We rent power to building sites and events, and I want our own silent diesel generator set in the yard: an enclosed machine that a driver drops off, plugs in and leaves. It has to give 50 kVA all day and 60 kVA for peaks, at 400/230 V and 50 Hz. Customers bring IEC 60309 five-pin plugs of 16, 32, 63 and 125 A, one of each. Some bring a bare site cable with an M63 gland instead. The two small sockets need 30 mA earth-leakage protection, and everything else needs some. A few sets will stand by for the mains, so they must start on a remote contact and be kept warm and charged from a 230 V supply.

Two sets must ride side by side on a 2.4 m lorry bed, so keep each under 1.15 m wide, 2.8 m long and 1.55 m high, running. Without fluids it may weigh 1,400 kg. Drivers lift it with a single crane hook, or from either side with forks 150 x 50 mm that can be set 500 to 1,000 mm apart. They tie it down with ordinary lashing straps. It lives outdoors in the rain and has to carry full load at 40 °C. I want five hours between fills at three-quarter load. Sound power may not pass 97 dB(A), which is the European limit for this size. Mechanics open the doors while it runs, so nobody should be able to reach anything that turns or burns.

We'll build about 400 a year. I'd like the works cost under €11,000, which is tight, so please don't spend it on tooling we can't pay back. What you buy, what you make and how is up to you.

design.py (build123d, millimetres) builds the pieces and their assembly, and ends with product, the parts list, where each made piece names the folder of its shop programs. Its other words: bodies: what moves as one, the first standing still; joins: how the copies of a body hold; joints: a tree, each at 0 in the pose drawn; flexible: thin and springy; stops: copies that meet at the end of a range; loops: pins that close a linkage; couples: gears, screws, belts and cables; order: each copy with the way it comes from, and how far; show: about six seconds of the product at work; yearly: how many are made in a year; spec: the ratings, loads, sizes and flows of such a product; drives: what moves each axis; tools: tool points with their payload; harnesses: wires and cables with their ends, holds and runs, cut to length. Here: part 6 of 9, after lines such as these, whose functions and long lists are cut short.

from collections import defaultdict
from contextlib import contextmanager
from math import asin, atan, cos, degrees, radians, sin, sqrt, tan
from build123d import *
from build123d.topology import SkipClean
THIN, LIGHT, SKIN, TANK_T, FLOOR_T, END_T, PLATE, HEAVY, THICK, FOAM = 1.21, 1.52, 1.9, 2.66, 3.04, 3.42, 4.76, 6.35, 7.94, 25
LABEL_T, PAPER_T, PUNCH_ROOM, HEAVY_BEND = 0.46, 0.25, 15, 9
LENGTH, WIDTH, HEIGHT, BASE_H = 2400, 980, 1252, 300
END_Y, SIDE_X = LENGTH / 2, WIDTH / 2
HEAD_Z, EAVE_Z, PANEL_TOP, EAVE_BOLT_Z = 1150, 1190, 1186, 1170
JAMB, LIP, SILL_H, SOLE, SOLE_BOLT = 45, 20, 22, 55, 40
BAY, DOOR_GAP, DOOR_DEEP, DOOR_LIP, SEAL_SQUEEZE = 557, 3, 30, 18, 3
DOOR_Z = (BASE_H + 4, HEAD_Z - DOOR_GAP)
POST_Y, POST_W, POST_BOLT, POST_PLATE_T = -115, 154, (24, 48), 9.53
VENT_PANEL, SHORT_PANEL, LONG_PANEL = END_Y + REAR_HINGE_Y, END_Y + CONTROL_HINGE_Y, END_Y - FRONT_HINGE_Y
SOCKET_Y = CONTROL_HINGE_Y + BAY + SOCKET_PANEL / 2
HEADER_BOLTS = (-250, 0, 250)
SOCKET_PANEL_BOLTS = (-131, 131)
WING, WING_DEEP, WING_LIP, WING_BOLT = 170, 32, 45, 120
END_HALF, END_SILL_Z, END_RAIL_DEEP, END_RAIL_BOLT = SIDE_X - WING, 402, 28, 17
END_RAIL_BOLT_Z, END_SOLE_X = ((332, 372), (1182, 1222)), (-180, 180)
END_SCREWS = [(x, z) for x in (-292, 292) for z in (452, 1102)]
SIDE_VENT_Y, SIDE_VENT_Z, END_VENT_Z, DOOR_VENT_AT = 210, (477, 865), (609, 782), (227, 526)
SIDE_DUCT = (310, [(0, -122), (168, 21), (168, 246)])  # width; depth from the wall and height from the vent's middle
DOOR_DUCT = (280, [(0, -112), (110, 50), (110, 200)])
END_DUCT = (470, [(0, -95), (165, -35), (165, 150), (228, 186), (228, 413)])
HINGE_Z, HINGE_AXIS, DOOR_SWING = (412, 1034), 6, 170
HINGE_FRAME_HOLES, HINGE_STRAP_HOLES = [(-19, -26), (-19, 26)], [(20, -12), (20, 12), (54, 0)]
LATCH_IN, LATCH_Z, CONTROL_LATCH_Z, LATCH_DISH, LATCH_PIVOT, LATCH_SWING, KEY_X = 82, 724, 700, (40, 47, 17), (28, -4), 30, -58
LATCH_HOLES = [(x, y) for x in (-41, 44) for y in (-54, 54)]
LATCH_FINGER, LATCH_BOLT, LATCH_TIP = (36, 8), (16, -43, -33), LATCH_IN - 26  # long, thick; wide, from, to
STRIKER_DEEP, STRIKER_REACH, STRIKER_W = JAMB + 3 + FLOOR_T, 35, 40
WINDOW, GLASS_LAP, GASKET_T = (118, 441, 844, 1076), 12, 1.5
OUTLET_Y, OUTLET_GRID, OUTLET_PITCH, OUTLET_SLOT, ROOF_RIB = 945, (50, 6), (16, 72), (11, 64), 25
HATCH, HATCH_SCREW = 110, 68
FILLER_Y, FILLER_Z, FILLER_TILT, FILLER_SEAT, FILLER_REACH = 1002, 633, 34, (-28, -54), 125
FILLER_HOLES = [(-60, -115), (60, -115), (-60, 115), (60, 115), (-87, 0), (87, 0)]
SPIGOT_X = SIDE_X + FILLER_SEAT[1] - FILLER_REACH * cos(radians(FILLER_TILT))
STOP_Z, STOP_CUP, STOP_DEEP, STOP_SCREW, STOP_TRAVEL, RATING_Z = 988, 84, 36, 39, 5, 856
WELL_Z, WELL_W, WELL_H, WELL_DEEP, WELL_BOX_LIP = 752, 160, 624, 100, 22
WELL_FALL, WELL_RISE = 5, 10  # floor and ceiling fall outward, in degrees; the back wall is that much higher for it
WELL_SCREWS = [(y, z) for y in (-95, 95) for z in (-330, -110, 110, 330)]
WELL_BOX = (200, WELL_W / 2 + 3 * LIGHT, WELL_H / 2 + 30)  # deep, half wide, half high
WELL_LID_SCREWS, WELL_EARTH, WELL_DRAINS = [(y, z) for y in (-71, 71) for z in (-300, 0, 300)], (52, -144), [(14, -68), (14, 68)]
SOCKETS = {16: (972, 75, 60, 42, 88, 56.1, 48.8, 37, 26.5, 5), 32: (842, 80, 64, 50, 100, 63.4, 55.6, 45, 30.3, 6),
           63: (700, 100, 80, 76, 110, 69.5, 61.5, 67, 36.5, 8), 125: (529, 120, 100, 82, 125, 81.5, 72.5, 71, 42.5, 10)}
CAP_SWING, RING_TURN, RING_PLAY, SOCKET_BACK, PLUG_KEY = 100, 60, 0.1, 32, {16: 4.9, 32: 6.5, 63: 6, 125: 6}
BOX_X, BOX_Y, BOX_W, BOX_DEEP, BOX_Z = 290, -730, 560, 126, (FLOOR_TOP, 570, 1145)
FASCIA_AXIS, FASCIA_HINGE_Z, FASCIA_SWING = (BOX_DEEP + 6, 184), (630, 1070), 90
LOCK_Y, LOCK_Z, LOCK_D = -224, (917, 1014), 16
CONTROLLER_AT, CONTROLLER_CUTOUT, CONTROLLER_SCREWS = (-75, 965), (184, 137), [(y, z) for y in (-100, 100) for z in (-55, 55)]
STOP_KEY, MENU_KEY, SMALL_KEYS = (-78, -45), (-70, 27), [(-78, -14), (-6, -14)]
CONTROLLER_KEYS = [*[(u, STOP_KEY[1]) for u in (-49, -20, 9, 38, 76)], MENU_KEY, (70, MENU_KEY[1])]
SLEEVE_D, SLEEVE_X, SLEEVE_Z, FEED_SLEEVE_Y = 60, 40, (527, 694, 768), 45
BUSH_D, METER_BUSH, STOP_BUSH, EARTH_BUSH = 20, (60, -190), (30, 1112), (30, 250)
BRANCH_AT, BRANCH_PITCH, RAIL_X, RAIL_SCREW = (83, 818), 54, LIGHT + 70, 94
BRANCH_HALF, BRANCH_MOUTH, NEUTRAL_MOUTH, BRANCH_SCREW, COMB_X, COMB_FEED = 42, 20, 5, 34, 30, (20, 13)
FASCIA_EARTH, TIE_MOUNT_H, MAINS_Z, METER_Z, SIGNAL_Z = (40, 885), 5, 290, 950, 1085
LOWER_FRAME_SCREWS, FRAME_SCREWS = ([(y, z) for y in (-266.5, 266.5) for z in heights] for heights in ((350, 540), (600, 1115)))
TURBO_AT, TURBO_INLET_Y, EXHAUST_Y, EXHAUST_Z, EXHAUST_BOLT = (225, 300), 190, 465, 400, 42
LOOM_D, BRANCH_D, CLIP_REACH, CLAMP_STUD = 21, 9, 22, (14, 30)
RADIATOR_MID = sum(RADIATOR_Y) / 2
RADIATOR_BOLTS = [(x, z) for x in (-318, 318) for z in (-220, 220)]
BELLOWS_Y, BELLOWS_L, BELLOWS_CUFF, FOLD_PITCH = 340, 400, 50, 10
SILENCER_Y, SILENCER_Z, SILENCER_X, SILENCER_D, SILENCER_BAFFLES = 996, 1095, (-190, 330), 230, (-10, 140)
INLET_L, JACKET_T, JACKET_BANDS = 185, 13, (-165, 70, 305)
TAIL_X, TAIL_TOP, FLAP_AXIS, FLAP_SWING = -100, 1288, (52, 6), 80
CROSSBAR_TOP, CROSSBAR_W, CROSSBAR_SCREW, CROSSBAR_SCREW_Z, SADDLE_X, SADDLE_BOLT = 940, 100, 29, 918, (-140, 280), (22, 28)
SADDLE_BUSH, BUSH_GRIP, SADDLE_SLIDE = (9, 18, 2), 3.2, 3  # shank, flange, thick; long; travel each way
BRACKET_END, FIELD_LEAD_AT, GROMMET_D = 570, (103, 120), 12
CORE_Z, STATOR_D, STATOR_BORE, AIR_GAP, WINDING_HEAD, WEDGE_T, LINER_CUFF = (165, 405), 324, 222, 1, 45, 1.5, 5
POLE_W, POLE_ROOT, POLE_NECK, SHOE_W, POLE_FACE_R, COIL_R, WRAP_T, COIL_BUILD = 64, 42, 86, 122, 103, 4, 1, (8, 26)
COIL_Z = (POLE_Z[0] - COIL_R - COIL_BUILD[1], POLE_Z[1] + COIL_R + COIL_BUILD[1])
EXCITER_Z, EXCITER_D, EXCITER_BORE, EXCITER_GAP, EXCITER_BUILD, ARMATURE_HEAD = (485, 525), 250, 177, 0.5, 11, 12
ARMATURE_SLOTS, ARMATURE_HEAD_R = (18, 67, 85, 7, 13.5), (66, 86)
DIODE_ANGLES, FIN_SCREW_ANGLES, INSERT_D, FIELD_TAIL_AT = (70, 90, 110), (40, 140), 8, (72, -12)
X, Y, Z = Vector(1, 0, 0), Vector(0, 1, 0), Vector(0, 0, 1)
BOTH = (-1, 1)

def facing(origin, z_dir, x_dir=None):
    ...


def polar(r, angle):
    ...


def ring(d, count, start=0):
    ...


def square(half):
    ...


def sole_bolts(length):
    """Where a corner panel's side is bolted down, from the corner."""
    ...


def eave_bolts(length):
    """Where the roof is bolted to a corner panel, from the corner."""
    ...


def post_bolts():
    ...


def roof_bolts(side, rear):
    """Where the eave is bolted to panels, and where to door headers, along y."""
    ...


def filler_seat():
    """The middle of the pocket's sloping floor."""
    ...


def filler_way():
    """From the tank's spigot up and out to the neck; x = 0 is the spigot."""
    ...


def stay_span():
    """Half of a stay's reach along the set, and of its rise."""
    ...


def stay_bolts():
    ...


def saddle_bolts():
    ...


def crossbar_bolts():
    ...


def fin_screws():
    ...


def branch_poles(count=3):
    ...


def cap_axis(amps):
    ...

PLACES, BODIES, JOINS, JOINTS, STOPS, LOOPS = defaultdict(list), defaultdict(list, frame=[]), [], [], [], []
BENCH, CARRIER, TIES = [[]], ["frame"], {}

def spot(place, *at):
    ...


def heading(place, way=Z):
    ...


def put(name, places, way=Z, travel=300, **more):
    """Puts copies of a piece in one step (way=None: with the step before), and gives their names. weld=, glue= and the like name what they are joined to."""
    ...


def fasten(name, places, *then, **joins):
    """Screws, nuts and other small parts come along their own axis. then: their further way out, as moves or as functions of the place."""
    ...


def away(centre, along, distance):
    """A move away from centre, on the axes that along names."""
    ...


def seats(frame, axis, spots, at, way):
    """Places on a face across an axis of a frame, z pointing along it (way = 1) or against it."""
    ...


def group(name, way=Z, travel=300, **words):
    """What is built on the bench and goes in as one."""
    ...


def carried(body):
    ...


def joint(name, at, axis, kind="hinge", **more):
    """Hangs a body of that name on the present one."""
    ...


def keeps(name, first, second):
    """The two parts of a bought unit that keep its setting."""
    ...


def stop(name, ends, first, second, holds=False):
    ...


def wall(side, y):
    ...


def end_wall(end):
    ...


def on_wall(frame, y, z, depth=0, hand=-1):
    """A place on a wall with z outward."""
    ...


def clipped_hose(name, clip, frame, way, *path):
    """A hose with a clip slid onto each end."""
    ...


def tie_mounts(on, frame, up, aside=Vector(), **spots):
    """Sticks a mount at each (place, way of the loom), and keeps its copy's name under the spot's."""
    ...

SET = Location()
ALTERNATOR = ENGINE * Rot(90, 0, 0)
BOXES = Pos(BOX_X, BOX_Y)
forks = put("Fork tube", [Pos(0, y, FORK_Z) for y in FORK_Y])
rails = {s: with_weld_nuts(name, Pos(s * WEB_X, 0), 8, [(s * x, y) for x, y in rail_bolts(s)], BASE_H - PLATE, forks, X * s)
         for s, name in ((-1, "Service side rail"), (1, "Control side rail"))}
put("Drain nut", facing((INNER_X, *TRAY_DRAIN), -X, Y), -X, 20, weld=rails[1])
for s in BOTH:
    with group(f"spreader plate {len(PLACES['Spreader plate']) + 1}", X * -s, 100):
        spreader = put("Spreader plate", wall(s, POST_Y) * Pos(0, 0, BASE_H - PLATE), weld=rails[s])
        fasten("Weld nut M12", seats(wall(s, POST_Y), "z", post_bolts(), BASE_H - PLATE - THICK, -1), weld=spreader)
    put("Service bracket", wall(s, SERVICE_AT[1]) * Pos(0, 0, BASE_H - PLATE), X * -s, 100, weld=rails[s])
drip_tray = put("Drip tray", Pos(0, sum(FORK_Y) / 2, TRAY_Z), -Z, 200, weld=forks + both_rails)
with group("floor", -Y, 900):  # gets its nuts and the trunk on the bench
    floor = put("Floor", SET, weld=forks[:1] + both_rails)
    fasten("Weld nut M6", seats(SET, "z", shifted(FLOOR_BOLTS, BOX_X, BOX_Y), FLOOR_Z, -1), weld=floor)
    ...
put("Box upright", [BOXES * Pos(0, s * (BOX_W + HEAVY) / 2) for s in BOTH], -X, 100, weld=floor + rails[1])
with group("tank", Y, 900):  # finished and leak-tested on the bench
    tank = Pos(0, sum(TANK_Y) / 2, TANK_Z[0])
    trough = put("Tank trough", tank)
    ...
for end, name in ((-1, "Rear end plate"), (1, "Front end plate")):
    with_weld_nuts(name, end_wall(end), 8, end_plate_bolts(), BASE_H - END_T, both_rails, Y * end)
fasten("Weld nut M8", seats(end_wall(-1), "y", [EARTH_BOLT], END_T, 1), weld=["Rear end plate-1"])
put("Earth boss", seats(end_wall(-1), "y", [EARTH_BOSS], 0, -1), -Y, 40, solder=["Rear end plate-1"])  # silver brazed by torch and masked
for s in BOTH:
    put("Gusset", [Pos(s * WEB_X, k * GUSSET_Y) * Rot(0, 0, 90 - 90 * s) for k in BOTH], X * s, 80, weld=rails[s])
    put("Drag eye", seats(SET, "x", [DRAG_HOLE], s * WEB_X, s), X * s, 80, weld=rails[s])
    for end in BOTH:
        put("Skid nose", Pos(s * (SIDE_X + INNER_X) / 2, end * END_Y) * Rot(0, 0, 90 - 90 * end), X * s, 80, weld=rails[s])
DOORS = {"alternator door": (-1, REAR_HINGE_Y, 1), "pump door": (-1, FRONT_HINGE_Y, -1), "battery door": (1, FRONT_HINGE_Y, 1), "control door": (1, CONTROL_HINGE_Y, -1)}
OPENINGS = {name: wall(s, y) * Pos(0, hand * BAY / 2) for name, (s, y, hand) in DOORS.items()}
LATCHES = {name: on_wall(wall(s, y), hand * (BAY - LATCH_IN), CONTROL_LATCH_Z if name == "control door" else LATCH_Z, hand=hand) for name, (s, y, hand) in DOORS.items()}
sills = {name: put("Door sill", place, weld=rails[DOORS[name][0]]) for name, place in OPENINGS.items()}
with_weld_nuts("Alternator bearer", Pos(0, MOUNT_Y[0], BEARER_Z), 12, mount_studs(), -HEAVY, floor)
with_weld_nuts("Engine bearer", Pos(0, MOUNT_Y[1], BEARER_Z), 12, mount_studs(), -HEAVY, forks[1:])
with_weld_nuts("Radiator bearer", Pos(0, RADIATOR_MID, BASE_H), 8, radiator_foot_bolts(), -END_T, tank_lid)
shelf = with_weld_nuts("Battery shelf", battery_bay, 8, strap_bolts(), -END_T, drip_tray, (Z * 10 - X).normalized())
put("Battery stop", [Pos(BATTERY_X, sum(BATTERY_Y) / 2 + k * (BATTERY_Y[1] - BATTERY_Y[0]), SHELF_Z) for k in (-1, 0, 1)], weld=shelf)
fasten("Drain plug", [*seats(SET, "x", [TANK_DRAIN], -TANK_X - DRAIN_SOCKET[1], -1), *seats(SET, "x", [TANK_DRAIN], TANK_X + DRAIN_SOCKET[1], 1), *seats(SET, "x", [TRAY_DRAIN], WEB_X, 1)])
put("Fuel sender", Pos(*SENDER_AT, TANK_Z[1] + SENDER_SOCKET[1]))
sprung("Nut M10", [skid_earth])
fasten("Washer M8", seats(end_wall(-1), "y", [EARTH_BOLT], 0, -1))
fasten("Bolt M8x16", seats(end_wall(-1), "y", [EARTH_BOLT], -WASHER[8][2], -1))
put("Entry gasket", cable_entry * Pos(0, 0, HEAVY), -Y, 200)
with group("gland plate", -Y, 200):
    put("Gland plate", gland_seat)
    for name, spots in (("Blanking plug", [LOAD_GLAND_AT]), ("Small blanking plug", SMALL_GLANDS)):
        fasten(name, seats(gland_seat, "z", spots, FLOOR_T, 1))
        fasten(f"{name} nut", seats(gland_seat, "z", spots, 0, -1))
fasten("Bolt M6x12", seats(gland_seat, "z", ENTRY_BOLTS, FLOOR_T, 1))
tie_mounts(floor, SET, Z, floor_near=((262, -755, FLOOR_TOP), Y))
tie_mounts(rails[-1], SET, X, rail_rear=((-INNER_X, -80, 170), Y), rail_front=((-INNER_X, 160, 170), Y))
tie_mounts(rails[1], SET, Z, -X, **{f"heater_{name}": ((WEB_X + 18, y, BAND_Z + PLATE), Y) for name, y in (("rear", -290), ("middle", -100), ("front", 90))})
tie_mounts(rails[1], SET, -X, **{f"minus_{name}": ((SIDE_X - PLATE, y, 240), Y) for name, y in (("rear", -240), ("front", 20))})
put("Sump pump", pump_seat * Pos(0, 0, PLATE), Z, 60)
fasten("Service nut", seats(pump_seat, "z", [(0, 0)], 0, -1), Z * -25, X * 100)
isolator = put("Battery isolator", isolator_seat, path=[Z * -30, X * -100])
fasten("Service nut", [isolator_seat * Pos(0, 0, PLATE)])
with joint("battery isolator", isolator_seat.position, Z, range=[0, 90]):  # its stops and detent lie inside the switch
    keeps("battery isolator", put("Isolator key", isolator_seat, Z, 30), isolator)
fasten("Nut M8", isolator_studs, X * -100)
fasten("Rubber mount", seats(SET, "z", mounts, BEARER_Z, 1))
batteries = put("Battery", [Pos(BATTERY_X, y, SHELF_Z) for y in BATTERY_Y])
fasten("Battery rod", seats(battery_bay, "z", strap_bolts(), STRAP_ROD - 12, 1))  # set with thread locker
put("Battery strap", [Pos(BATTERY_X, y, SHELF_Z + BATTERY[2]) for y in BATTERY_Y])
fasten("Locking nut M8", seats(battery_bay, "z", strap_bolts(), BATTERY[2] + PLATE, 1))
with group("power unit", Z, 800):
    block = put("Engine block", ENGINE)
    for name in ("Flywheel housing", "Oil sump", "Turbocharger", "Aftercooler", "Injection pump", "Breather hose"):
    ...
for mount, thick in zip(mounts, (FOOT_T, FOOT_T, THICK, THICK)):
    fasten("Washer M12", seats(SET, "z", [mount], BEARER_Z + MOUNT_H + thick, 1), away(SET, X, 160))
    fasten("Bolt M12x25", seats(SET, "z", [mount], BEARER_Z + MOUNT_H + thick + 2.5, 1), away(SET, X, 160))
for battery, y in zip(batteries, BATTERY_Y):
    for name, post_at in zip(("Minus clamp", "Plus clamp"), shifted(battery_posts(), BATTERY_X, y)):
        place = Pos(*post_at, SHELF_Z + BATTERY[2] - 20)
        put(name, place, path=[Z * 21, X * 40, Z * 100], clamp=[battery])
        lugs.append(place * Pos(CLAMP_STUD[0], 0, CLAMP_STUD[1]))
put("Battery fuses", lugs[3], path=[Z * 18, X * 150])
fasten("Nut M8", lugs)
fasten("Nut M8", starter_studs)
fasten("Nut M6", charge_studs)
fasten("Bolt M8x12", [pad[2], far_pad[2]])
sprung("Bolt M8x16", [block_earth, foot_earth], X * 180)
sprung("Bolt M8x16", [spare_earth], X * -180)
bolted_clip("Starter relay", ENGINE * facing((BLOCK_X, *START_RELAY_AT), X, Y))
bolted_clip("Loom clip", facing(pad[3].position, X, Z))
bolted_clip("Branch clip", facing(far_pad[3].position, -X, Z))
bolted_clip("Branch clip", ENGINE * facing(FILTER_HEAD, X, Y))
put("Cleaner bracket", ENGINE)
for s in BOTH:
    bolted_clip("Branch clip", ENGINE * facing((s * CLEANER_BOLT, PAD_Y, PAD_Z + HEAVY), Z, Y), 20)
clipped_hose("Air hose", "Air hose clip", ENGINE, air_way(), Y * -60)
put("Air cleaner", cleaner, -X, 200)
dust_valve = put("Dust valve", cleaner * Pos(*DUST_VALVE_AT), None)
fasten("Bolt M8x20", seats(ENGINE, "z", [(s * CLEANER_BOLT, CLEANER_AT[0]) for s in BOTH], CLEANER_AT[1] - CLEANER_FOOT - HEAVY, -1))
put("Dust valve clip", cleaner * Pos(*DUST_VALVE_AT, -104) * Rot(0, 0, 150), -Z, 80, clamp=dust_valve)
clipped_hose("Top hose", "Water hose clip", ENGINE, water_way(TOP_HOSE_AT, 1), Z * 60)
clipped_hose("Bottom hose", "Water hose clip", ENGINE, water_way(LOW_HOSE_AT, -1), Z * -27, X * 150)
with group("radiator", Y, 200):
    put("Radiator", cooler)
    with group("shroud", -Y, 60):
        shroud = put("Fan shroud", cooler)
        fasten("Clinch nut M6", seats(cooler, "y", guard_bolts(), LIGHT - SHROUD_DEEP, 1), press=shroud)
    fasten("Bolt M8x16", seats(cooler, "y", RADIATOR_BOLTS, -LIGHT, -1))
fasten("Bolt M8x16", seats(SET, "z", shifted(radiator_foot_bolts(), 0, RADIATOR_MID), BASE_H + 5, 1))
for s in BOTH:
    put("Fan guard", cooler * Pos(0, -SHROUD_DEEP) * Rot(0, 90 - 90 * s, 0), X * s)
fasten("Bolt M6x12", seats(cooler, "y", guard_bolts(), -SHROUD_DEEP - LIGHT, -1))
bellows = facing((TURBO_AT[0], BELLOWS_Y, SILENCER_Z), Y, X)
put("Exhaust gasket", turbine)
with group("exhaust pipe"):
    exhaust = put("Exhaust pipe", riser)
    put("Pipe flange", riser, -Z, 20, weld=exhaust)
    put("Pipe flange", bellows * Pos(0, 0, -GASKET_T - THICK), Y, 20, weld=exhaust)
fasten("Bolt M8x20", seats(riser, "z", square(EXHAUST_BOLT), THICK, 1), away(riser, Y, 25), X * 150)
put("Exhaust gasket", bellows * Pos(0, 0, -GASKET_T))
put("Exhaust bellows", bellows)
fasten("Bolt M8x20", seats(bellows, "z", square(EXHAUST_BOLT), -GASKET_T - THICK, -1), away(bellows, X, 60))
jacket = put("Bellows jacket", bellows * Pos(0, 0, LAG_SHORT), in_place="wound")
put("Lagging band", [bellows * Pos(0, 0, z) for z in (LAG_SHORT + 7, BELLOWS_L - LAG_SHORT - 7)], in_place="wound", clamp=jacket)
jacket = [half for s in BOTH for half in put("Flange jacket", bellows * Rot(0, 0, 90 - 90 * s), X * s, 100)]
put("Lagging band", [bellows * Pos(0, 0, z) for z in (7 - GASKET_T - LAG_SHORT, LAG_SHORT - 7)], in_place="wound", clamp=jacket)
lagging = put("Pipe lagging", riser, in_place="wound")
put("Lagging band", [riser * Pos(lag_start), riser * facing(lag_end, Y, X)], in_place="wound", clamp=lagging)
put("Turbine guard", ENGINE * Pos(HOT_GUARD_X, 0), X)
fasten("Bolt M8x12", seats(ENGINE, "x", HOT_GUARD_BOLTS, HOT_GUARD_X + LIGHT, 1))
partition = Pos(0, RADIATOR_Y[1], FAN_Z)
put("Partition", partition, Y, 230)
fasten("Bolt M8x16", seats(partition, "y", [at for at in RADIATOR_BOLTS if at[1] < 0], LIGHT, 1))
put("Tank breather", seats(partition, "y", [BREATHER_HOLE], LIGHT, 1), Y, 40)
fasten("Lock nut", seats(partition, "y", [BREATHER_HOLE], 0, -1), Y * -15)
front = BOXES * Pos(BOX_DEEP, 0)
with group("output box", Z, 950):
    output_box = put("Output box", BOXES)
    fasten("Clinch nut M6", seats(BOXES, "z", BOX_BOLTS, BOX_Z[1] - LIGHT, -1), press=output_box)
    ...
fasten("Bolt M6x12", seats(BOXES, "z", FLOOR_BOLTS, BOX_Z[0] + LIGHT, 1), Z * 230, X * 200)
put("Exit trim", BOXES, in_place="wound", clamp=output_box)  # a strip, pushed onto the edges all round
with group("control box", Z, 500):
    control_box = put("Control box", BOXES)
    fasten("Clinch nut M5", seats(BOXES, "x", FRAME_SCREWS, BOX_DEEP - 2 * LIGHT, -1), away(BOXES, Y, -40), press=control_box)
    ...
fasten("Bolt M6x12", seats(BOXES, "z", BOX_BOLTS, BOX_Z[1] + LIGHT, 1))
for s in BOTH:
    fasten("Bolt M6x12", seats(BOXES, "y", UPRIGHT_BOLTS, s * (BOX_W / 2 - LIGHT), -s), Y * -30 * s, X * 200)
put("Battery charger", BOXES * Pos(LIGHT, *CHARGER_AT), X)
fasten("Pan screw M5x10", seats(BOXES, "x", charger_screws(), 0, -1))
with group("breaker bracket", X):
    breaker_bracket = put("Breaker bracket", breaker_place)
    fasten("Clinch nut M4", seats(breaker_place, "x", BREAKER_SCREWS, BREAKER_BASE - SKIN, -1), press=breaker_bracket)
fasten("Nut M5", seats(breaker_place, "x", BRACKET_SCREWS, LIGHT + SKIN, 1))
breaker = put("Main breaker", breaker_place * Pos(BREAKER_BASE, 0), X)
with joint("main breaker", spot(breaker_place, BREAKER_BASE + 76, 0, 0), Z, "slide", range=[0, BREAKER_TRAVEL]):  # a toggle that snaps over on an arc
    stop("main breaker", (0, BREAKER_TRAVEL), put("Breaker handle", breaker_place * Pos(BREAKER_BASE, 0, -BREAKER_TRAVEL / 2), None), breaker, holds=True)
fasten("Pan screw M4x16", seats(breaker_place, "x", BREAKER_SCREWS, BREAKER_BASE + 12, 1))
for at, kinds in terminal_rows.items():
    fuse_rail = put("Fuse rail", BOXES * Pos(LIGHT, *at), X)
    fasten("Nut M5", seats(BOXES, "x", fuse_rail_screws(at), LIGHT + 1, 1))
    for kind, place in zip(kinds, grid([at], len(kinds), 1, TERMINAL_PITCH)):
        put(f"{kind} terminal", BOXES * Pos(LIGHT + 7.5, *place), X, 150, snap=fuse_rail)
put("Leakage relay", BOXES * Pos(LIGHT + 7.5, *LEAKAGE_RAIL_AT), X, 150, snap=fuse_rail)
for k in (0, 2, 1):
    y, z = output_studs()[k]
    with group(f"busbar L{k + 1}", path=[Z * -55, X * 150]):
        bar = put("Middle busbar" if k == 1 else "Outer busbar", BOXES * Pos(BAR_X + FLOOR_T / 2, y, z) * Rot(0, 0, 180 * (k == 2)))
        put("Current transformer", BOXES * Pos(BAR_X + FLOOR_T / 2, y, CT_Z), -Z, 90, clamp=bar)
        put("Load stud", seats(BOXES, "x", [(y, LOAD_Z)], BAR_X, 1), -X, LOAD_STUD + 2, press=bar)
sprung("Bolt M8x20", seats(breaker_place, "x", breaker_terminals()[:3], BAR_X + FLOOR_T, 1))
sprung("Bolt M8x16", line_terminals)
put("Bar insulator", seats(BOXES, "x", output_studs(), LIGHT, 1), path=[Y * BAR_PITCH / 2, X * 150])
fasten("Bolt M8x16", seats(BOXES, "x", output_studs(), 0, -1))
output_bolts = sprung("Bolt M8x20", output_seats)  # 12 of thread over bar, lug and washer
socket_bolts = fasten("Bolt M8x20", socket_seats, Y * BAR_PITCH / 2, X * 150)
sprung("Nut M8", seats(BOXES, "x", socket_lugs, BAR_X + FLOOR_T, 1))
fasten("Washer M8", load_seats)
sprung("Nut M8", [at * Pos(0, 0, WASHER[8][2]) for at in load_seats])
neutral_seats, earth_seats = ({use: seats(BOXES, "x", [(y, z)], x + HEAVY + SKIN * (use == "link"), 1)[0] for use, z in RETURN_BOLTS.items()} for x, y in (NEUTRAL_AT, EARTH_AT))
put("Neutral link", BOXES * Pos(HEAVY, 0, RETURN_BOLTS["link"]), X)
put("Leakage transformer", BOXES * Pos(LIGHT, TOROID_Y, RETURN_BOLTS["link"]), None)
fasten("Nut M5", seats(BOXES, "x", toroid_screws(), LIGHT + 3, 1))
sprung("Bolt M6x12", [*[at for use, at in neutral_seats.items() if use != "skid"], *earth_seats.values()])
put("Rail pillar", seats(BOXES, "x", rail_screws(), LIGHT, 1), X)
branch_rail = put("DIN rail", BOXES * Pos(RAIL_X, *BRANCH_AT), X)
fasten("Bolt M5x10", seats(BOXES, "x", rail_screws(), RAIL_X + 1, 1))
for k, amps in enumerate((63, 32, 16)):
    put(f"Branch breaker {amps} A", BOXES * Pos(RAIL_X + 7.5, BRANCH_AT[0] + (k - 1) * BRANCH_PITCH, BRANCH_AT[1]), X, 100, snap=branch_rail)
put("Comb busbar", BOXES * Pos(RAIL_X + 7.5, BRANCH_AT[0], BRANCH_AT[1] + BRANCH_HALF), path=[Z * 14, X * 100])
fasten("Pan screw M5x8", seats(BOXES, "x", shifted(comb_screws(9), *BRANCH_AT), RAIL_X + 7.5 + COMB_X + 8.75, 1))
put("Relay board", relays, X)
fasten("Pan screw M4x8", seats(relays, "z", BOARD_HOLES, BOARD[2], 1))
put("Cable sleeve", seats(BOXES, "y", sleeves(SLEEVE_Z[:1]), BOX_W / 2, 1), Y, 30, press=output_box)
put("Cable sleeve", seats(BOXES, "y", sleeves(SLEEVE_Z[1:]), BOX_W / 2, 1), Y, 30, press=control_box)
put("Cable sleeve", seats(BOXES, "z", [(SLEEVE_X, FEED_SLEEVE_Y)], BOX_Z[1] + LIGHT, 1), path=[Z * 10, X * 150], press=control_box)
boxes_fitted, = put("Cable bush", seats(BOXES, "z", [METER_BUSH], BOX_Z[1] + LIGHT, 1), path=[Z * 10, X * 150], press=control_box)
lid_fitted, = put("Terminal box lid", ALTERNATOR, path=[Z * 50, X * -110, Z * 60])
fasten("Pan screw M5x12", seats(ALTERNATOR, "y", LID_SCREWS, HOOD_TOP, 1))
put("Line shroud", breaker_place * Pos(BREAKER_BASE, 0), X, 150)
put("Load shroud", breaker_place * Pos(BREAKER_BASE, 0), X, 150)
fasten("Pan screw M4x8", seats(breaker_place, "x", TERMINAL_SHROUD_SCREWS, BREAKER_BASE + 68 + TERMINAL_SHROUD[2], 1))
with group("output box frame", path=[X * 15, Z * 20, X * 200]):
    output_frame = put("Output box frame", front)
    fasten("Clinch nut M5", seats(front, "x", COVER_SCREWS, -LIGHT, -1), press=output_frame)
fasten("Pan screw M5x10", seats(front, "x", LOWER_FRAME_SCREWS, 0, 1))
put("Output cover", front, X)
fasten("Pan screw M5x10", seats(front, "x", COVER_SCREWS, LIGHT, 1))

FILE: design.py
with group("control box front", X):
    control_frame = put("Control box frame", front)
    unlocked = {"control door latch": LATCH_SWING, "control door": 120, "lower fascia lock": 90, "upper fascia lock": 90}
    with joint("fascia", spot(BOXES, *FASCIA_AXIS, FASCIA_HINGE_Z[0]), Z, range=[0, FASCIA_SWING], after=unlocked, holds_by="hand"):
        fascia = put("Fascia", front, X)
        put("Clinch stud", seats(front, "x", [FASCIA_EARTH], SKIN, -1), X, 20, press=fascia)
        fascia_earth = seats(front, "x", [FASCIA_EARTH], 0, -1)
        fasten("Nut M5", fascia_earth)
        tie_mounts(fascia, front, -X, meter_door=((0, 80, METER_Z), Y), signal_door=((0, 80, SIGNAL_Z), Y))
        for z in FASCIA_HINGE_Z:
            eye = put("Fascia hinge eye", BOXES * Pos(*FASCIA_AXIS, z), X, 30, weld=fascia)
            with carried("frame"):
                pin = put("Fascia hinge pin", BOXES * Pos(*FASCIA_AXIS, z), None, weld=control_frame)
        stop("fascia", [0], fascia, control_frame)
        stop("fascia", [FASCIA_SWING], eye, pin)
        face = front * facing((SKIN, *CONTROLLER_AT), X, Y)
        put("Controller", face, X, 60)
        put("Controller display", face, None)
        for name, keys in (("Controller key", CONTROLLER_KEYS), ("Controller stop key", [STOP_KEY]), ("Controller small key", SMALL_KEYS)):
            put(name, [face * Pos(u, v, 10) for u, v in keys], None)
        fasten("Button screw M4x8", seats(face, "z", CONTROLLER_SCREWS, -SKIN, -1))
        for name, z in zip(("lower fascia lock", "upper fascia lock"), LOCK_Z):
            lock = front * facing((SKIN, LOCK_Y, z), X, Y)
            lock_body = put("Lock body", lock, X, 30)
            with joint(name, lock.position, X, range=[0, 90]):  # its stops and detent lie inside the lock
                keeps(name, put("Lock knob", lock, None), lock_body)
            fasten("Lock nut", seats(lock, "z", [(0, 0)], -SKIN, -1))
            with carried(name):
                put("Lock cam", lock, -X, 10)
                fasten("Button screw M4x8", seats(lock, "z", [(0, 0)], -12.2, -1))
fasten("Pan screw M5x10", seats(front, "x", FRAME_SCREWS, 0, 1))

# ---- Centre posts
for s, name in ((-1, "Service post"), (1, "Control post")):
    place = wall(s, POST_Y)
    with group(name.lower(), X * s, 150):
        upright = put(name, place)
        for z, way in ((BASE_H, -Z), (HEAD_Z - POST_PLATE_T, Z)):
            put("Post plate", place * Pos(0, 0, z), way, 20, weld=upright)
        put("Latch striker", [LATCHES[door_name] for door_name in (("alternator door", "pump door") if s < 0 else ("battery door",))], X * -s, 60, weld=upright)
        put("Post lining", place * Pos(SKIN, 0), X * -s, 60, glue=upright)
        if s > 0:
            put("Rating plate", place * Pos(0, 0, RATING_Z), X, 10, glue=upright)
            cup = on_wall(place, 0, STOP_Z)
            fasten("Clinch nut M4", seats(cup, "z", square(STOP_SCREW), -SKIN, -1), press=upright)
            put("Stop shroud", cup, X, 60)
            fasten("Button screw M4x10", seats(cup, "z", square(STOP_SCREW), 4, 1))
            switch = put("Stop switch", cup * Pos(0, 0, 3 - STOP_DEEP), X, 70)
            with joint("emergency stop", cup.position, -X, "slide", range=[0, STOP_TRAVEL]):
                stop("emergency stop", (0, STOP_TRAVEL), put("Stop button", cup * Pos(0, 0, 3 - STOP_DEEP), None), switch, holds=True)
            fasten("Stop contacts", seats(cup, "z", [(0, 0)], -STOP_DEEP, -1))
    fasten("Bolt M12x40", seats(place, "z", post_bolts(), BASE_H + POST_PLATE_T, 1), X * -55 * s)  # set with thread locker

# ---- Socket panel
place = wall(1, SOCKET_Y)
well = place * Pos(0, 0, WELL_Z)
with group("socket panel", X):
    panel = put("Socket panel", place)
    put("Latch striker", LATCHES["control door"], -X, 60, weld=panel)
    fasten("Clinch nut M6", seats(place, "x", [(y, EAVE_BOLT_Z) for y in SOCKET_PANEL_BOLTS], SKIN, 1), press=panel)
    put("Socket gasket", well, X, 20)
    with group("socket well", X, 160):
        pan = put("Socket well", well)
        edge = LIGHT * sin(radians(WELL_FALL)) - GASKET_T
        ends = put("Socket well end", [well * Pos(edge, 0, z) * Rot(0, -WELL_FALL, 0) for z in (-WELL_H / 2 - LIGHT, WELL_H / 2)], X, 120, weld=pan)
        put("Socket frame", well, X, 20, weld=pan + ends)
        put("Clinch stud", seats(well, "x", [WELL_EARTH], WELL_DEEP, 1), X, 20, press=pan)
        well_earth, = seats(well, "x", [WELL_EARTH], WELL_DEEP + LIGHT, 1)
        fasten("Nut M5", [well_earth])
        for amps, (z, _, screws, mouth, *_) in SOCKETS.items():
            outlet = on_wall(place, 0, z, WELL_DEEP)
            fasten("Clinch nut M4", seats(outlet, "z", square(screws / 2), -LIGHT, -1), press=pan)
            housing = put(f"Socket {amps} A", outlet, X, 150)
            with joint(f"cap {amps} A", spot(outlet, 0, *cap_axis(amps)), -Y, range=[0, CAP_SWING], after={f"cap ring {amps} A": RING_TURN}, holds_by="hand"):  # sprung shut
                cap = put(f"Socket cap {amps} A", outlet, None)
                with joint(f"cap ring {amps} A", spot(outlet, 0, 0, mouth), X, range=[0, RING_TURN]):
                    keeps(f"cap ring {amps} A", put(f"Cap ring {amps} A", outlet, None), cap)
            stop(f"cap {amps} A", [0], cap, housing)
            fasten("Button screw M4x10", seats(outlet, "z", square(screws / 2), 6, 1), away(outlet, Y, 70 - screws / 2))
    with group("socket box", -X, 160):
        ends = [put(name, well * Pos(0, 0, s * (WELL_BOX[2] + LIGHT / 2)), way)[0] for s, name, way in zip(BOTH, ("Socket box floor", "Socket box end"), (Z, None))]
        for s, name in zip(BOTH, ("Socket box side", "Socket box entry")):
            side = put(name, well * Rot(90 - 90 * s, 0, 0), Y * -s, 40, weld=ends)
            fasten("Clinch nut M5", seats(well, "x", [at for at in WELL_SCREWS if at[0] * s > 0], SKIN + LIGHT, 1), press=side)
            fasten("Clinch nut M5", seats(well, "x", [at for at in WELL_LID_SCREWS if at[0] * s > 0], WELL_BOX[0] - LIGHT, -1), press=side)
        tie_mounts(ends[1:], well, Z, socket_top=((WELL_BOX[0] - STOP_BUSH[0], -60, WELL_BOX[2] + LIGHT), Y))
    fasten("Button screw M5x10", seats(well, "x", WELL_SCREWS, -GASKET_T - LIGHT, -1))
fasten("Bolt M8x16", seats(place, "z", [(SOLE_BOLT, y) for y in SOCKET_PANEL_BOLTS], BASE_H + SKIN, 1))
put("Socket cover", well, path=[X * -3, Z * 750])
fasten("Bolt M5x10", seats(well, "x", WELL_LID_SCREWS, WELL_BOX[0] + LIGHT, 1))

# ---- Corner panels, with their ducts and linings
for name, s, end, length in (("Vent panel", -1, -1, VENT_PANEL), ("Short panel", 1, -1, SHORT_PANEL), ("Plain panel", -1, 1, LONG_PANEL), ("Filler panel", 1, 1, LONG_PANEL)):
    place, hand = wall(s, end * END_Y), s * end
    with group(name.lower(), X * s):
        panel = put(name, place)
        if name == "Vent panel":
            traps = put("Side duct", [place * Pos(SKIN, SIDE_VENT_Y, z) for z in SIDE_VENT_Z], X, 260, weld=panel)
            for trap, z in zip(traps, SIDE_VENT_Z):
                put("Side duct lining", place * Pos(SKIN + SIDE_DUCT[1][-1][0] - LIGHT - FOAM, SIDE_VENT_Y, z), path=[Z * 135, Y * 300], glue=[trap])
        fasten("Clinch nut M6", seats(place, "x", [(hand * y, EAVE_BOLT_Z) for y in eave_bolts(length)], SKIN, 1), press=panel)
        fasten("Clinch nut M5", seats(place, "x", [(hand * (length + y), z + v) for z in HINGE_Z for y, v in HINGE_FRAME_HOLES], SKIN, 1), press=panel)
        fasten("Clinch nut M6", seats(place, "x", [(hand * END_RAIL_BOLT, z) for pair in END_RAIL_BOLT_Z for z in pair], WING - SKIN, -1), press=panel)
        fasten("Clinch nut M6", seats(place, "y", [(SIDE_X + x, z) for x, z in END_SCREWS if x < 0], hand * WING_DEEP, hand), press=panel)
        if end > 0:
            put(f"{name} lining", place * Pos(SKIN, 0), X * -s, 60, glue=panel)
        else:
            put("Wing lining", place * Pos(0, hand * (SKIN + FOAM / 2) - FOAM / 2), path=[Y * 8, Z * 900], glue=panel)
    fasten("Bolt M8x16", seats(place, "z", [(WING_BOLT, hand * SOLE_BOLT), *[(SOLE_BOLT, hand * y) for y in sole_bolts(length)]], BASE_H + SKIN, 1), *[X * 220] * (name == "Vent panel"))

# ---- Fuel filler
pocket = on_wall(wall(1, FILLER_Y), 0, FILLER_Z)
fasten("Clinch nut M5", seats(pocket, "z", FILLER_HOLES, -SKIN, -1), press=panel)
clipped_hose("Filler hose", "Filler hose clip", Pos(SPIGOT_X, FILLER_Y), filler_way(), Z * 60)
put("Filler pocket", pocket, X, 150)
fasten("Button screw M5x10", seats(pocket, "z", FILLER_HOLES, 4, 1))
neck = pocket * filler_seat()
put("Filler neck", neck, heading(neck), 100)
fasten("Fuel cap", [neck])

# ---- Silencer
crossbar, drum = Pos(0, SILENCER_Y, CROSSBAR_TOP), Pos(0, SILENCER_Y, SILENCER_Z)
with group("silencer crossbar"):
    cradle = put("Silencer crossbar", crossbar)
    fasten("Weld nut M6", seats(crossbar, "z", saddle_bolts(), -FLOOR_T, -1), weld=cradle)
    fasten("Weld nut M8", seats(crossbar, "y", stay_bolts(), FLOOR_T - CROSSBAR_W / 2, 1), weld=cradle)
    for s in BOTH:
        fasten("Weld nut M6", seats(crossbar, "x", crossbar_bolts(), s * (SIDE_X - SKIN - FLOOR_T), -s), weld=cradle)
for s in BOTH:
    fasten("Bolt M6x12", seats(crossbar, "x", crossbar_bolts(), s * SIDE_X, s))
stayed = [at for at in RADIATOR_BOLTS if at[1] > 0]
put("Radiator stay", [partition * Pos(x, LIGHT, z) * Pos(0, *stay_span()) for x, z in stayed])
fasten("Bolt M8x20", seats(partition, "y", stayed, LIGHT + FLOOR_T, 1))
fasten("Bolt M8x16", seats(crossbar, "y", stay_bolts(), -CROSSBAR_W / 2 - FLOOR_T, -1))
put("Exhaust gasket", bellows * Pos(0, 0, BELLOWS_L), Y, 20)
with group("silencer", path=[Y * 10, Z * 400]):
    shell = put("Silencer shell", drum)
    for s, x in zip(BOTH, SILENCER_BAFFLES):
        put("Silencer baffle", Pos(x, 0) * drum, X * s, 220, weld=shell)
    for s, x, foot_x, name in zip(BOTH, SILENCER_X, SADDLE_X, ("Sliding saddle", "Silencer saddle")):
        put("Silencer end", Pos(x - 5 * s, 0) * drum, X * s, 20, weld=shell)
        put(name, Pos(foot_x, 0) * drum * Rot(0, 0, 90 - 90 * s), -Z, 60, weld=shell)
    inlet_face = bellows * Pos(0, 0, BELLOWS_L + GASKET_T)
    inlet = put("Silencer inlet", inlet_face * Pos(0, 0, 1), -Y, 80, weld=shell)
    put("Pipe flange", inlet_face, -Y, 20, weld=inlet)
    tail = put("Tail pipe", Pos(TAIL_X, 0) * drum, weld=shell)
fasten("Bolt M8x20", seats(inlet_face, "z", square(EXHAUST_BOLT), THICK, 1), away(bellows, X, 60))
fasten("Saddle bush", seats(crossbar, "z", saddle_bolts()[:2], 0, 1), Y * -170)
fasten("Bolt M6x16", seats(crossbar, "z", saddle_bolts()[:2], BUSH_GRIP + SADDLE_BUSH[2], 1), Y * -170)
fasten("Bolt M6x12", seats(crossbar, "z", saddle_bolts()[2:], FLOOR_T, 1), Y * -170)
jacket = put("Silencer jacket", drum, in_place="wound")
put("Silencer band", [drum * facing((x, 0, 0), X, Y) for x in JACKET_BANDS], in_place="wound", clamp=jacket)

# ---- End rails, lifting beam and roof
for end in BOTH:
    for name, heights in zip(("Bottom end rail", "Top end rail"), END_RAIL_BOLT_Z):
        end_rail = put(name, end_wall(end), Y * end, 100)
        for s in BOTH:
            fasten("Bolt M6x12", seats(end_wall(end), "x", [(END_RAIL_BOLT, z) for z in heights], s * (END_HALF - SKIN), -s), Y * -40 * end)
        if end < 0:
            put("End rail lining", end_wall(end) * Pos(0, SKIN, sum(heights) / 2) * Rot(0, 0, 90), Y, 40, glue=end_rail)
    fasten("Bolt M8x16", seats(end_wall(end), "z", [(x, SOLE_BOLT) for x in END_SOLE_X], BASE_H + SKIN, 1))
with group("lifting beam"):
    beam = put("Lifting beam", Pos(0, POST_Y, HEAD_Z))
    put("Lifting eye", Pos(0, POST_Y, HEAD_Z), Z, 110, weld=beam)
for s in BOTH:
    fasten("Bolt M12x35", seats(wall(s, POST_Y), "z", post_bolts(), HEAD_Z + HEAVY, 1))
    fasten("Locking nut M12", seats(wall(s, POST_Y), "z", post_bolts(), HEAD_Z - POST_PLATE_T, -1), X * -55 * s, Y * 150)
hatch = Pos(0, RADIATOR_MID, HEIGHT)
for name, rear in (("Rear roof", True), ("Front roof", False)):
    with group(name.lower()):
        half = put(name, SET)  # its inner edge is bedded on the lifting beam with sealant
        if not rear:
            fasten("Clinch nut M5", seats(hatch, "z", square(HATCH_SCREW), -SKIN, -1), press=half)
            put("Roof rib", [Pos(0, OUTLET_Y + 2 * k * OUTLET_PITCH[1], HEIGHT - SKIN) for k in (-1, 0, 1)], -Z, 120, weld=half)
        put(f"{name} lining", Pos(0, 0, HEIGHT - SKIN - FOAM), -Z, 120, glue=half)
        for door_name, (s, y, _) in DOORS.items():
            if (y < POST_Y) == rear:
                header = put("Door header", OPENINGS[door_name], -Z, 60)
                fasten("Clinch nut M6", seats(OPENINGS[door_name], "x", [(u, EAVE_BOLT_Z) for u in HEADER_BOLTS], SKIN, 1), press=header)
                fasten("Bolt M6x12", seats(OPENINGS[door_name], "x", [(u, EAVE_BOLT_Z) for u in HEADER_BOLTS], -SKIN, -1))
    for s in BOTH:
        fasten("Bolt M6x12", seats(SET, "x", [(y, EAVE_BOLT_Z) for y in roof_bolts(s, rear)[0]], s * (SIDE_X + SKIN), s))
put("Coolant hatch", hatch)
fasten("Button screw M5x10", seats(hatch, "z", square(HATCH_SCREW), SKIN, 1))
mouth = Pos(TAIL_X, SILENCER_Y, TAIL_TOP)
collar = put("Rain flap collar", mouth, Z, 40, clamp=tail)
with joint("rain flap", spot(mouth, FLAP_AXIS[0], 0, FLAP_AXIS[1]), Y, range=[0, FLAP_SWING], holds_by="load"):
    flap = put("Rain flap", mouth, None)
stop("rain flap", [0], flap, tail)
stop("rain flap", [FLAP_SWING], flap, collar)

# ---- End panels
for end, name in ((-1, "intake end panel"), (1, "outlet end panel")):
    place = end_wall(end)
    with group(name, Y * end):
        panel = put("End panel", place)
        put("Panel spacer", seats(place, "y", END_SCREWS, SKIN, 1), Y * -end, 40, weld=panel)
        inside = place * Pos(0, SKIN) * Rot(0, 0, 90)
        if end > 0:
            put("Outlet panel lining", inside, -Y, 60, glue=panel)
        else:
            trap = put("End duct", inside * Pos(0, 0, END_VENT_Z[0]), Y, 60, weld=panel)
            put("End panel lining", inside, Y, 60, glue=panel)
            put("Lower end duct lining", inside * Pos(END_DUCT[1][1][0], 0, END_VENT_Z[0]), Y, 100, glue=trap)
            root, nose = (Vector(x, 0, END_VENT_Z[0] + z) for x, z in END_DUCT[1][2:4])
            step = inside * facing(nose, nose - root, Y.cross(nose - root))
            put("End duct step lining", step, Y, 80, glue=trap)
            put("Upper end duct lining", inside * Pos(END_DUCT[1][-1][0], 0, END_VENT_Z[0]), Y, 60, glue=trap)
    fasten("Cup washer", seats(place, "y", END_SCREWS, 0, -1))
    fasten("Button screw M6x40", seats(place, "y", END_SCREWS, -3, -1))

# ---- Doors
for (name, (s, y, hand)), piece in zip(DOORS.items(), ("Vent door", "Plain door", "Vent door", "Window door")):
    place, inward = wall(s, y), X * -s
    seal = put("Door seal", OPENINGS[name], in_place="wound", clamp=sills[name])  # pushed onto the lips of sill, jambs and header
    hinges = [on_wall(place, 0, z, hand=hand) for z in HINGE_Z]
    latch = LATCHES[name]
    with joint(name, spot(hinges[0], 0, 0, HINGE_AXIS), Z * hand, range=[0, DOOR_SWING], after={f"{name} latch": LATCH_SWING}, holds_by="hand"):
        # hooked in at the catch, then swung onto the hinge side
        with group(name, turn={"at": spot(latch, LATCH_IN - STRIKER_REACH - 2, 0, -DOOR_DEEP), "axis": Z * hand, "angle": -3.6}, path=[heading(latch, X) * -14, inward * -200]):
            leaf = put(piece, place)
            fasten("Clinch nut M5", [nut for h in hinges for nut in seats(h, "z", HINGE_STRAP_HOLES, -SKIN, -1)], press=leaf)
            fasten("Clinch nut M4", seats(latch, "z", LATCH_HOLES, -SKIN, -1), press=leaf)
            inset = DOOR_GAP + (DOOR_LIP + DOOR_DEEP + PUNCH_ROOM) / 2
            corners = [place * Pos(DOOR_DEEP, hand * u, z - k * SKIN) * Rot(90 + 90 * k, 0, 0) for u in (inset, BAY - inset) for k, z in zip(BOTH, DOOR_Z)]
            put("Door corner", corners, inward, 25, weld=leaf)
            if piece == "Vent door":
                trap = put("Door duct", place * Pos(SKIN, *DOOR_VENT_AT), inward, 60, weld=leaf)
                put("Door duct lining", place * Pos(SKIN + DOOR_DUCT[1][-1][0] - LIGHT - FOAM, *DOOR_VENT_AT), Z, 160, glue=trap)
            if piece == "Window door":
                window = place * Pos(SKIN, hand * sum(WINDOW[:2]) / 2, sum(WINDOW[2:]) / 2)
                gasket = put("Window gasket", window, inward, 40, glue=leaf)
                put("Window glass", window * Pos(GASKET_T, 0), inward, 40, glue=gasket)
            put(f"{piece} lining", place * Pos(SKIN, 0), inward, 150, glue=leaf)
            straps = put("Hinge strap", hinges, -inward, 20)
            with carried("frame"):
                leaves = put("Hinge leaf", hinges, None)
            fasten("Button screw M5x10", [screw for h in hinges for screw in seats(h, "z", HINGE_STRAP_HOLES, 2.5, 1)])
            dish = put("Latch dish", latch, path=[heading(latch, move) for move in (Z * (LATCH_DISH[2] + 0.5), X * -9, Z * 28, X * -22, Z * 60)])
            put("Key cap", latch * Pos(KEY_X, 0), None)
            with joint(f"{name} latch", spot(latch, LATCH_PIVOT[0], 0, LATCH_PIVOT[1]), heading(latch, Y), range=[0, LATCH_SWING]):  # the latch's own spring shuts it
                stop(f"{name} latch", (0, LATCH_SWING), put("Latch paddle", latch, None), dish, holds=True)
            finger = spot(latch, LATCH_PIVOT[0], 0, LATCH_PIVOT[1] - LATCH_FINGER[0])
            with joint(f"{name} bolt", finger, -heading(latch, X), "slide"):
                put("Latch bolt", latch, None)
            LOOPS.append({"between": [f"{name} bolt", f"{name} latch"], "type": "slot", "at": finger, "axis": heading(latch, Y), "along": inward})
            fasten("Button screw M4x10", seats(latch, "z", LATCH_HOLES, 4, 1))
    fasten("Button screw M5x10", [screw for h in hinges for screw in seats(h, "z", HINGE_FRAME_HOLES, 2.5, 1)])
    stop(name, [0], leaf, seal)
    stop(name, [DOOR_SWING], straps[:1], leaves[:1])


# ================================================================ Wiring
# 400/230 V, 87 A prime and 95 A standby: stator > risers > main leads > main breaker > busbars and transformers > load studs;
#     busbars > 125 A socket, and > comb > branch breakers > 63, 32 and 16 A sockets; back by the neutral bar to the star point.
# Excitation: 77 V tap of phase U > regulator > exciter field, 12.7 ohm; exciter armature > six diodes > main field, 3.65 ohm hot.
#     400 V takes 6 A in the main field at no load; at power factor 0.8, 21 A for 87 A and 23 A at 83 V for 95 A, from 2.5 A in the exciter's field.
#     The regulator's ceiling of 69 V forces 31 A. Two magnets in the exciter's poles give 4% of its flux, so that the tap starts from about 20 V.
# 24 V: two batteries in series > starter, 400 A for seconds, and back through the isolator; plus clamp > 10 A fuse > engine loom > relay board > fuses > controller.
#     Charged by the engine's alternator, 28 A through a 40 A fuse on the plus clamp, or from the site's 230 V by the charger, 3 A.
# Emergency stop: its closed contact feeds RUN, and RUN alone feeds the fuel solenoid and the coils of start and fuel relays (through the controller's outputs).
#     Pressed, it shuts the fuel, stops and bars cranking, and by its second contact feeds TRIP.
# TRIP > the main breaker's shunt trip, 1.5 A until its clearing contact opens. It takes nothing on standby, and the dip of cranking leaves the breaker closed.
# Earth leakage: the 16 and 32 A sockets each have a 30 mA breaker, with their neutrals through it. Behind these, and for the larger sockets and the load studs:
#     transformer on the neutral link > relay, set to 300 mA and 0.3 s > TRIP. The relay is fed with the fuel solenoid, so the engine cannot run without it.
# Site's 230 V, while the set stands by: gland plate > third clamps of the inlet terminals > 2 A fuse > coolant heater, 1.7 A, by its own cable;
#     inlet terminals > metering loom > 2 A fuse > charger, 0.5 A.
# Outputs, by the engine loom: fuel relay > fuel solenoid, 1.2 A; start relay > starter relay, 0.3 A, which feeds the starter's solenoid from its battery stud,
#     35 A to pull in and 8 A to hold.
# Inputs: oil, coolant, fuel level, speed and charge warning by engine loom, relay board and controller loom; three phase volts, from the main breaker's
#     line side by 2 A fuses, three 100/5 A transformers and the remote start by the metering loom; the emergency stop by its own cable to the relay board.
# Earth: earth boss > earth bar > sockets, socket well, boxes and, by the link, the star point; earth boss > alternator foot.
#     The canopy is bonded to the skid by bolts on masked seats, its doors by their hinges.
# Nuts and bolts stand on their seats, without the thickness of the lugs under them; their lengths allow 3 for a lug

PHASES = {"L1": "brown", "L2": "black", "L3": "grey"}
CORES = {**PHASES, "N": "blue", "PE": "green-yellow"}


def place_of(copy):
    name, _, number = copy.rpartition("-")
    return PLACES[name][int(number) - 1]


def lug(on, seat, out, size=8):
    return {"on": on, "by": f"ring M{size}", "at": seat.position, "out": Vector(out).normalized(), "row": heading(seat)}


def end_on(on, by, at, out, row=None, **more):
    """A wire's end, in the frame of the copy that it is on."""
    place = place_of(on)
    return {"on": on, "by": by, "at": spot(place, *at), "out": heading(place, out), **({"row": heading(place, row)} if row else {}), **more}


def grip(by, *at, along=Z):
    return {"by": by, "at": spot(place_of(by), *at), "along": heading(place_of(by), along)}


def clip(by, d=BRANCH_D):
    return grip(by, CLIP_REACH, 0, d / 2 + 2.5, along=Y)


def ties(d, *names):
    return {name: {"tie": TIES[name], "at": spot(place_of(TIES[name]), 0, 0, TIE_MOUNT_H + d / 2), "along": heading(place_of(TIES[name]), Y)} for name in names}


def breakout(frame, at, along):
    return {"at": spot(frame, *at), "along": heading(frame, along)}


def run(frame, *via, **words):
    """Ends, holds, free lengths and points, the points in a frame."""
    return {"via": [spot(frame, *step) if isinstance(step, tuple) else step for step in via], **words}


def lead(name, after, frame, first, last, way, net, wire, amps=0, holds={}):
    return {"name": name, "after": after, "ends": {"from": first, "to": last}, "holds": holds, "runs": [run(frame, "from", *way, "to")], "wires": [[net, "from.1", "to.1", wire, amps]]}


def socket_pins(amps, z=-SOCKET_BACK):
    """Seen from the front, clockwise from the earth: L1, L2, L3, N."""
    return {core: (*at, z) for core, at in zip(CORES, reversed(ring(SOCKETS[amps][8], 5, -90)))}


def socket_end(amps, at=(0, 0, -SOCKET_BACK), **more):
    return end_on(f"Socket {amps} A-1", "screw", at, -Z, after="@socket panel", **more)


def branch_end(amps, side, y=0, x=BRANCH_MOUTH):
    return end_on(f"Branch breaker {amps} A-1", "screw", (x, y, side * (BRANCH_HALF - 10)), Z * side, Y, pitch=BRANCH_PITCH / 3)


def return_ends(amps):
    return {"N": lug("Return bar-1", neutral_seats[amps], Y, 6), "PE": lug("Return bar-2", earth_seats[amps], (0, 1, 0.2), 6)}


def heavy_socket(amps, wire, load, sources, ways):
    """Five stiff single cores, each bent to its own way."""
    return {"name": f"Socket {amps} A", "after": boxes_fitted,
            "ends": {**dict(zip(PHASES, sources)), **return_ends(amps), **{f"{core} pin": socket_end(amps, at) for core, at in socket_pins(amps, -18).items()}},
            "runs": [run(BOXES, core, *way, f"{core} pin") for core, way in zip(CORES, ways)],
            "wires": [[core, f"{core}.1", f"{core} pin.1", f"{wire} {colour}", load * (core in PHASES)] for core, colour in CORES.items()]}


def light_socket(amps, size, level, lengths, *way):
    """Five tied cores: phases and neutral come from the breaker, and the earth meets them in the sleeve."""
    pins = {core: spot(place_of(f"Socket {amps} A-1"), *at) for core, at in socket_pins(amps).items()}
    clamps = {**{core: branch_end(amps, -1, y)["at"] for core, y in zip(PHASES, branch_poles())}, "N": branch_end(amps, -1, branch_poles()[2], NEUTRAL_MOUTH)["at"]}
    sources = {**{core: f"breaker.{core}" for core in clamps}, "PE": "PE.1"}
    y = (BOXES.inverse() * place_of(f"Branch breaker {amps} A-1")).position.Y
    return {"name": f"Socket {amps} A", "after": boxes_fitted,
            "ends": {"breaker": {**branch_end(amps, -1), "pins": clamps}, "PE": return_ends(amps)["PE"], "socket": socket_end(amps, pins=pins)},
            "holds": {"meet": breakout(BOXES, (SLEEVE_X - 9, BOX_W / 2, level), Y)},
            "runs": [run(BOXES, "breaker", lengths[0], (95, y + 45, level - 36), "meet", cover="ties"), ["PE", lengths[1], "meet"], run(BOXES, "meet", lengths[2], *way, "socket", cover="ties")],
            "wires": [[f"N{amps}" if core == "N" else core, sources[core], f"socket.{core}", f"{size} mm2 flex {colour}", amps * (core in PHASES)] for core, colour in CORES.items()]}


def branch_neutral(amps, size, out, *way):
    """From the neutral bar into a breaker that watches for leakage."""
    return lead(f"Neutral {amps} A", boxes_fitted, BOXES, lug("Return bar-1", neutral_seats[amps], out, 6), branch_end(amps, -1, branch_poles()[0], NEUTRAL_MOUTH), way, "N", f"{size} mm2 flex blue")


def wound_end(on, r, angle, z, way, **more):
    return {"on": on, "by": "lead", "at": spot(ALTERNATOR, *polar(r, angle), z), "out": heading(ALTERNATOR) * way, **more}


def armature_end(angle):
    """Leaves the front head toward the shaft."""
    return wound_end("Exciter armature-1", ARMATURE_HEAD_R[0], angle, EXCITER_Z[0] - ARMATURE_HEAD / 2, 1, out=-heading(ALTERNATOR, polar(1, angle)))


ROTOR_WIRING = [
    *[lead(f"{kind} diode lead {k + 1}", "@exciter armature", ALTERNATOR, armature_end(angle + turn + 20),
           end_on(f"{kind} diode-{k + 1}", "solder", (-0.5, 0, 8.5), -X), [47], f"E{k + 1}", "2.5 mm2 PTFE white", 13.9)
      for kind, turn in (("Forward", 0), ("Reverse", 180)) for k, angle in enumerate(DIODE_ANGLES)],
    *[lead(f"Field tail {k + 1}", "@rectifier", fin, wound_end(f"Field coil-{2 * k + 1}", FIELD_TAIL_AT[0], FIELD_TAIL_AT[1] + 180 * k, COIL_Z[1], 1),
           lug(f"Rectifier fin-{k + 1}", fin * Pos(*fin_screws()[0], PLATE + 0.5 * k), heading(fin, (0.4, -1, 0)), 5), [40, "laced", 33], net, f"4 mm2 PTFE {colour}", 24,
           {"laced": {"by": "glue", "on": "Rectifier carrier-1", **breakout(fin, (76, 12, 1.8), Y)}})
      for k, (fin, net, colour) in enumerate(zip(fins, ("FIELD+", "FIELD-"), ("red", "black")))],
]

POWER_WIRING = [
    {"name": "Regulator supply", "after": "Regulator board-1",
     "ends": {"tap": wound_end("Stator winding-1", 130, 106, CORE_Z[1] + WINDING_HEAD, 1, row=X, pitch=2.6), "regulator": {"board": "Regulator board-1", "ref": "J1"}},
     "runs": [run(ALTERNATOR, "tap", 140, (-36, 145, 462), (-36, 168, 457), (-30, 183, 470), (-15, 198, 494), "regulator")],
     "wires": [["TAP", "tap.1", "regulator.1", "1 mm2 silicone yellow", 2], ["N", "tap.2", "regulator.2", "1 mm2 silicone blue", 2]]},
    {"name": "Exciter field", "after": "Regulator board-1",
     "ends": {"coil": wound_end("Exciter coil-5", *FIELD_LEAD_AT, EXCITER_Z[1] + COIL_R + EXCITER_BUILD, 1, row=X, pitch=2.6), "regulator": {"board": "Regulator board-1", "ref": "J2"}},
     "runs": [run(ALTERNATOR, "coil", 175, (-48, 102, 564), (-36, 135, 561), (-12, 180, 540), "regulator", cover="sleeve")],
     "wires": [["F+", "regulator.2", "coil.1", "1 mm2 silicone red", 2.5], ["F-", "regulator.1", "coil.2", "1 mm2 silicone black", 2.5]]},
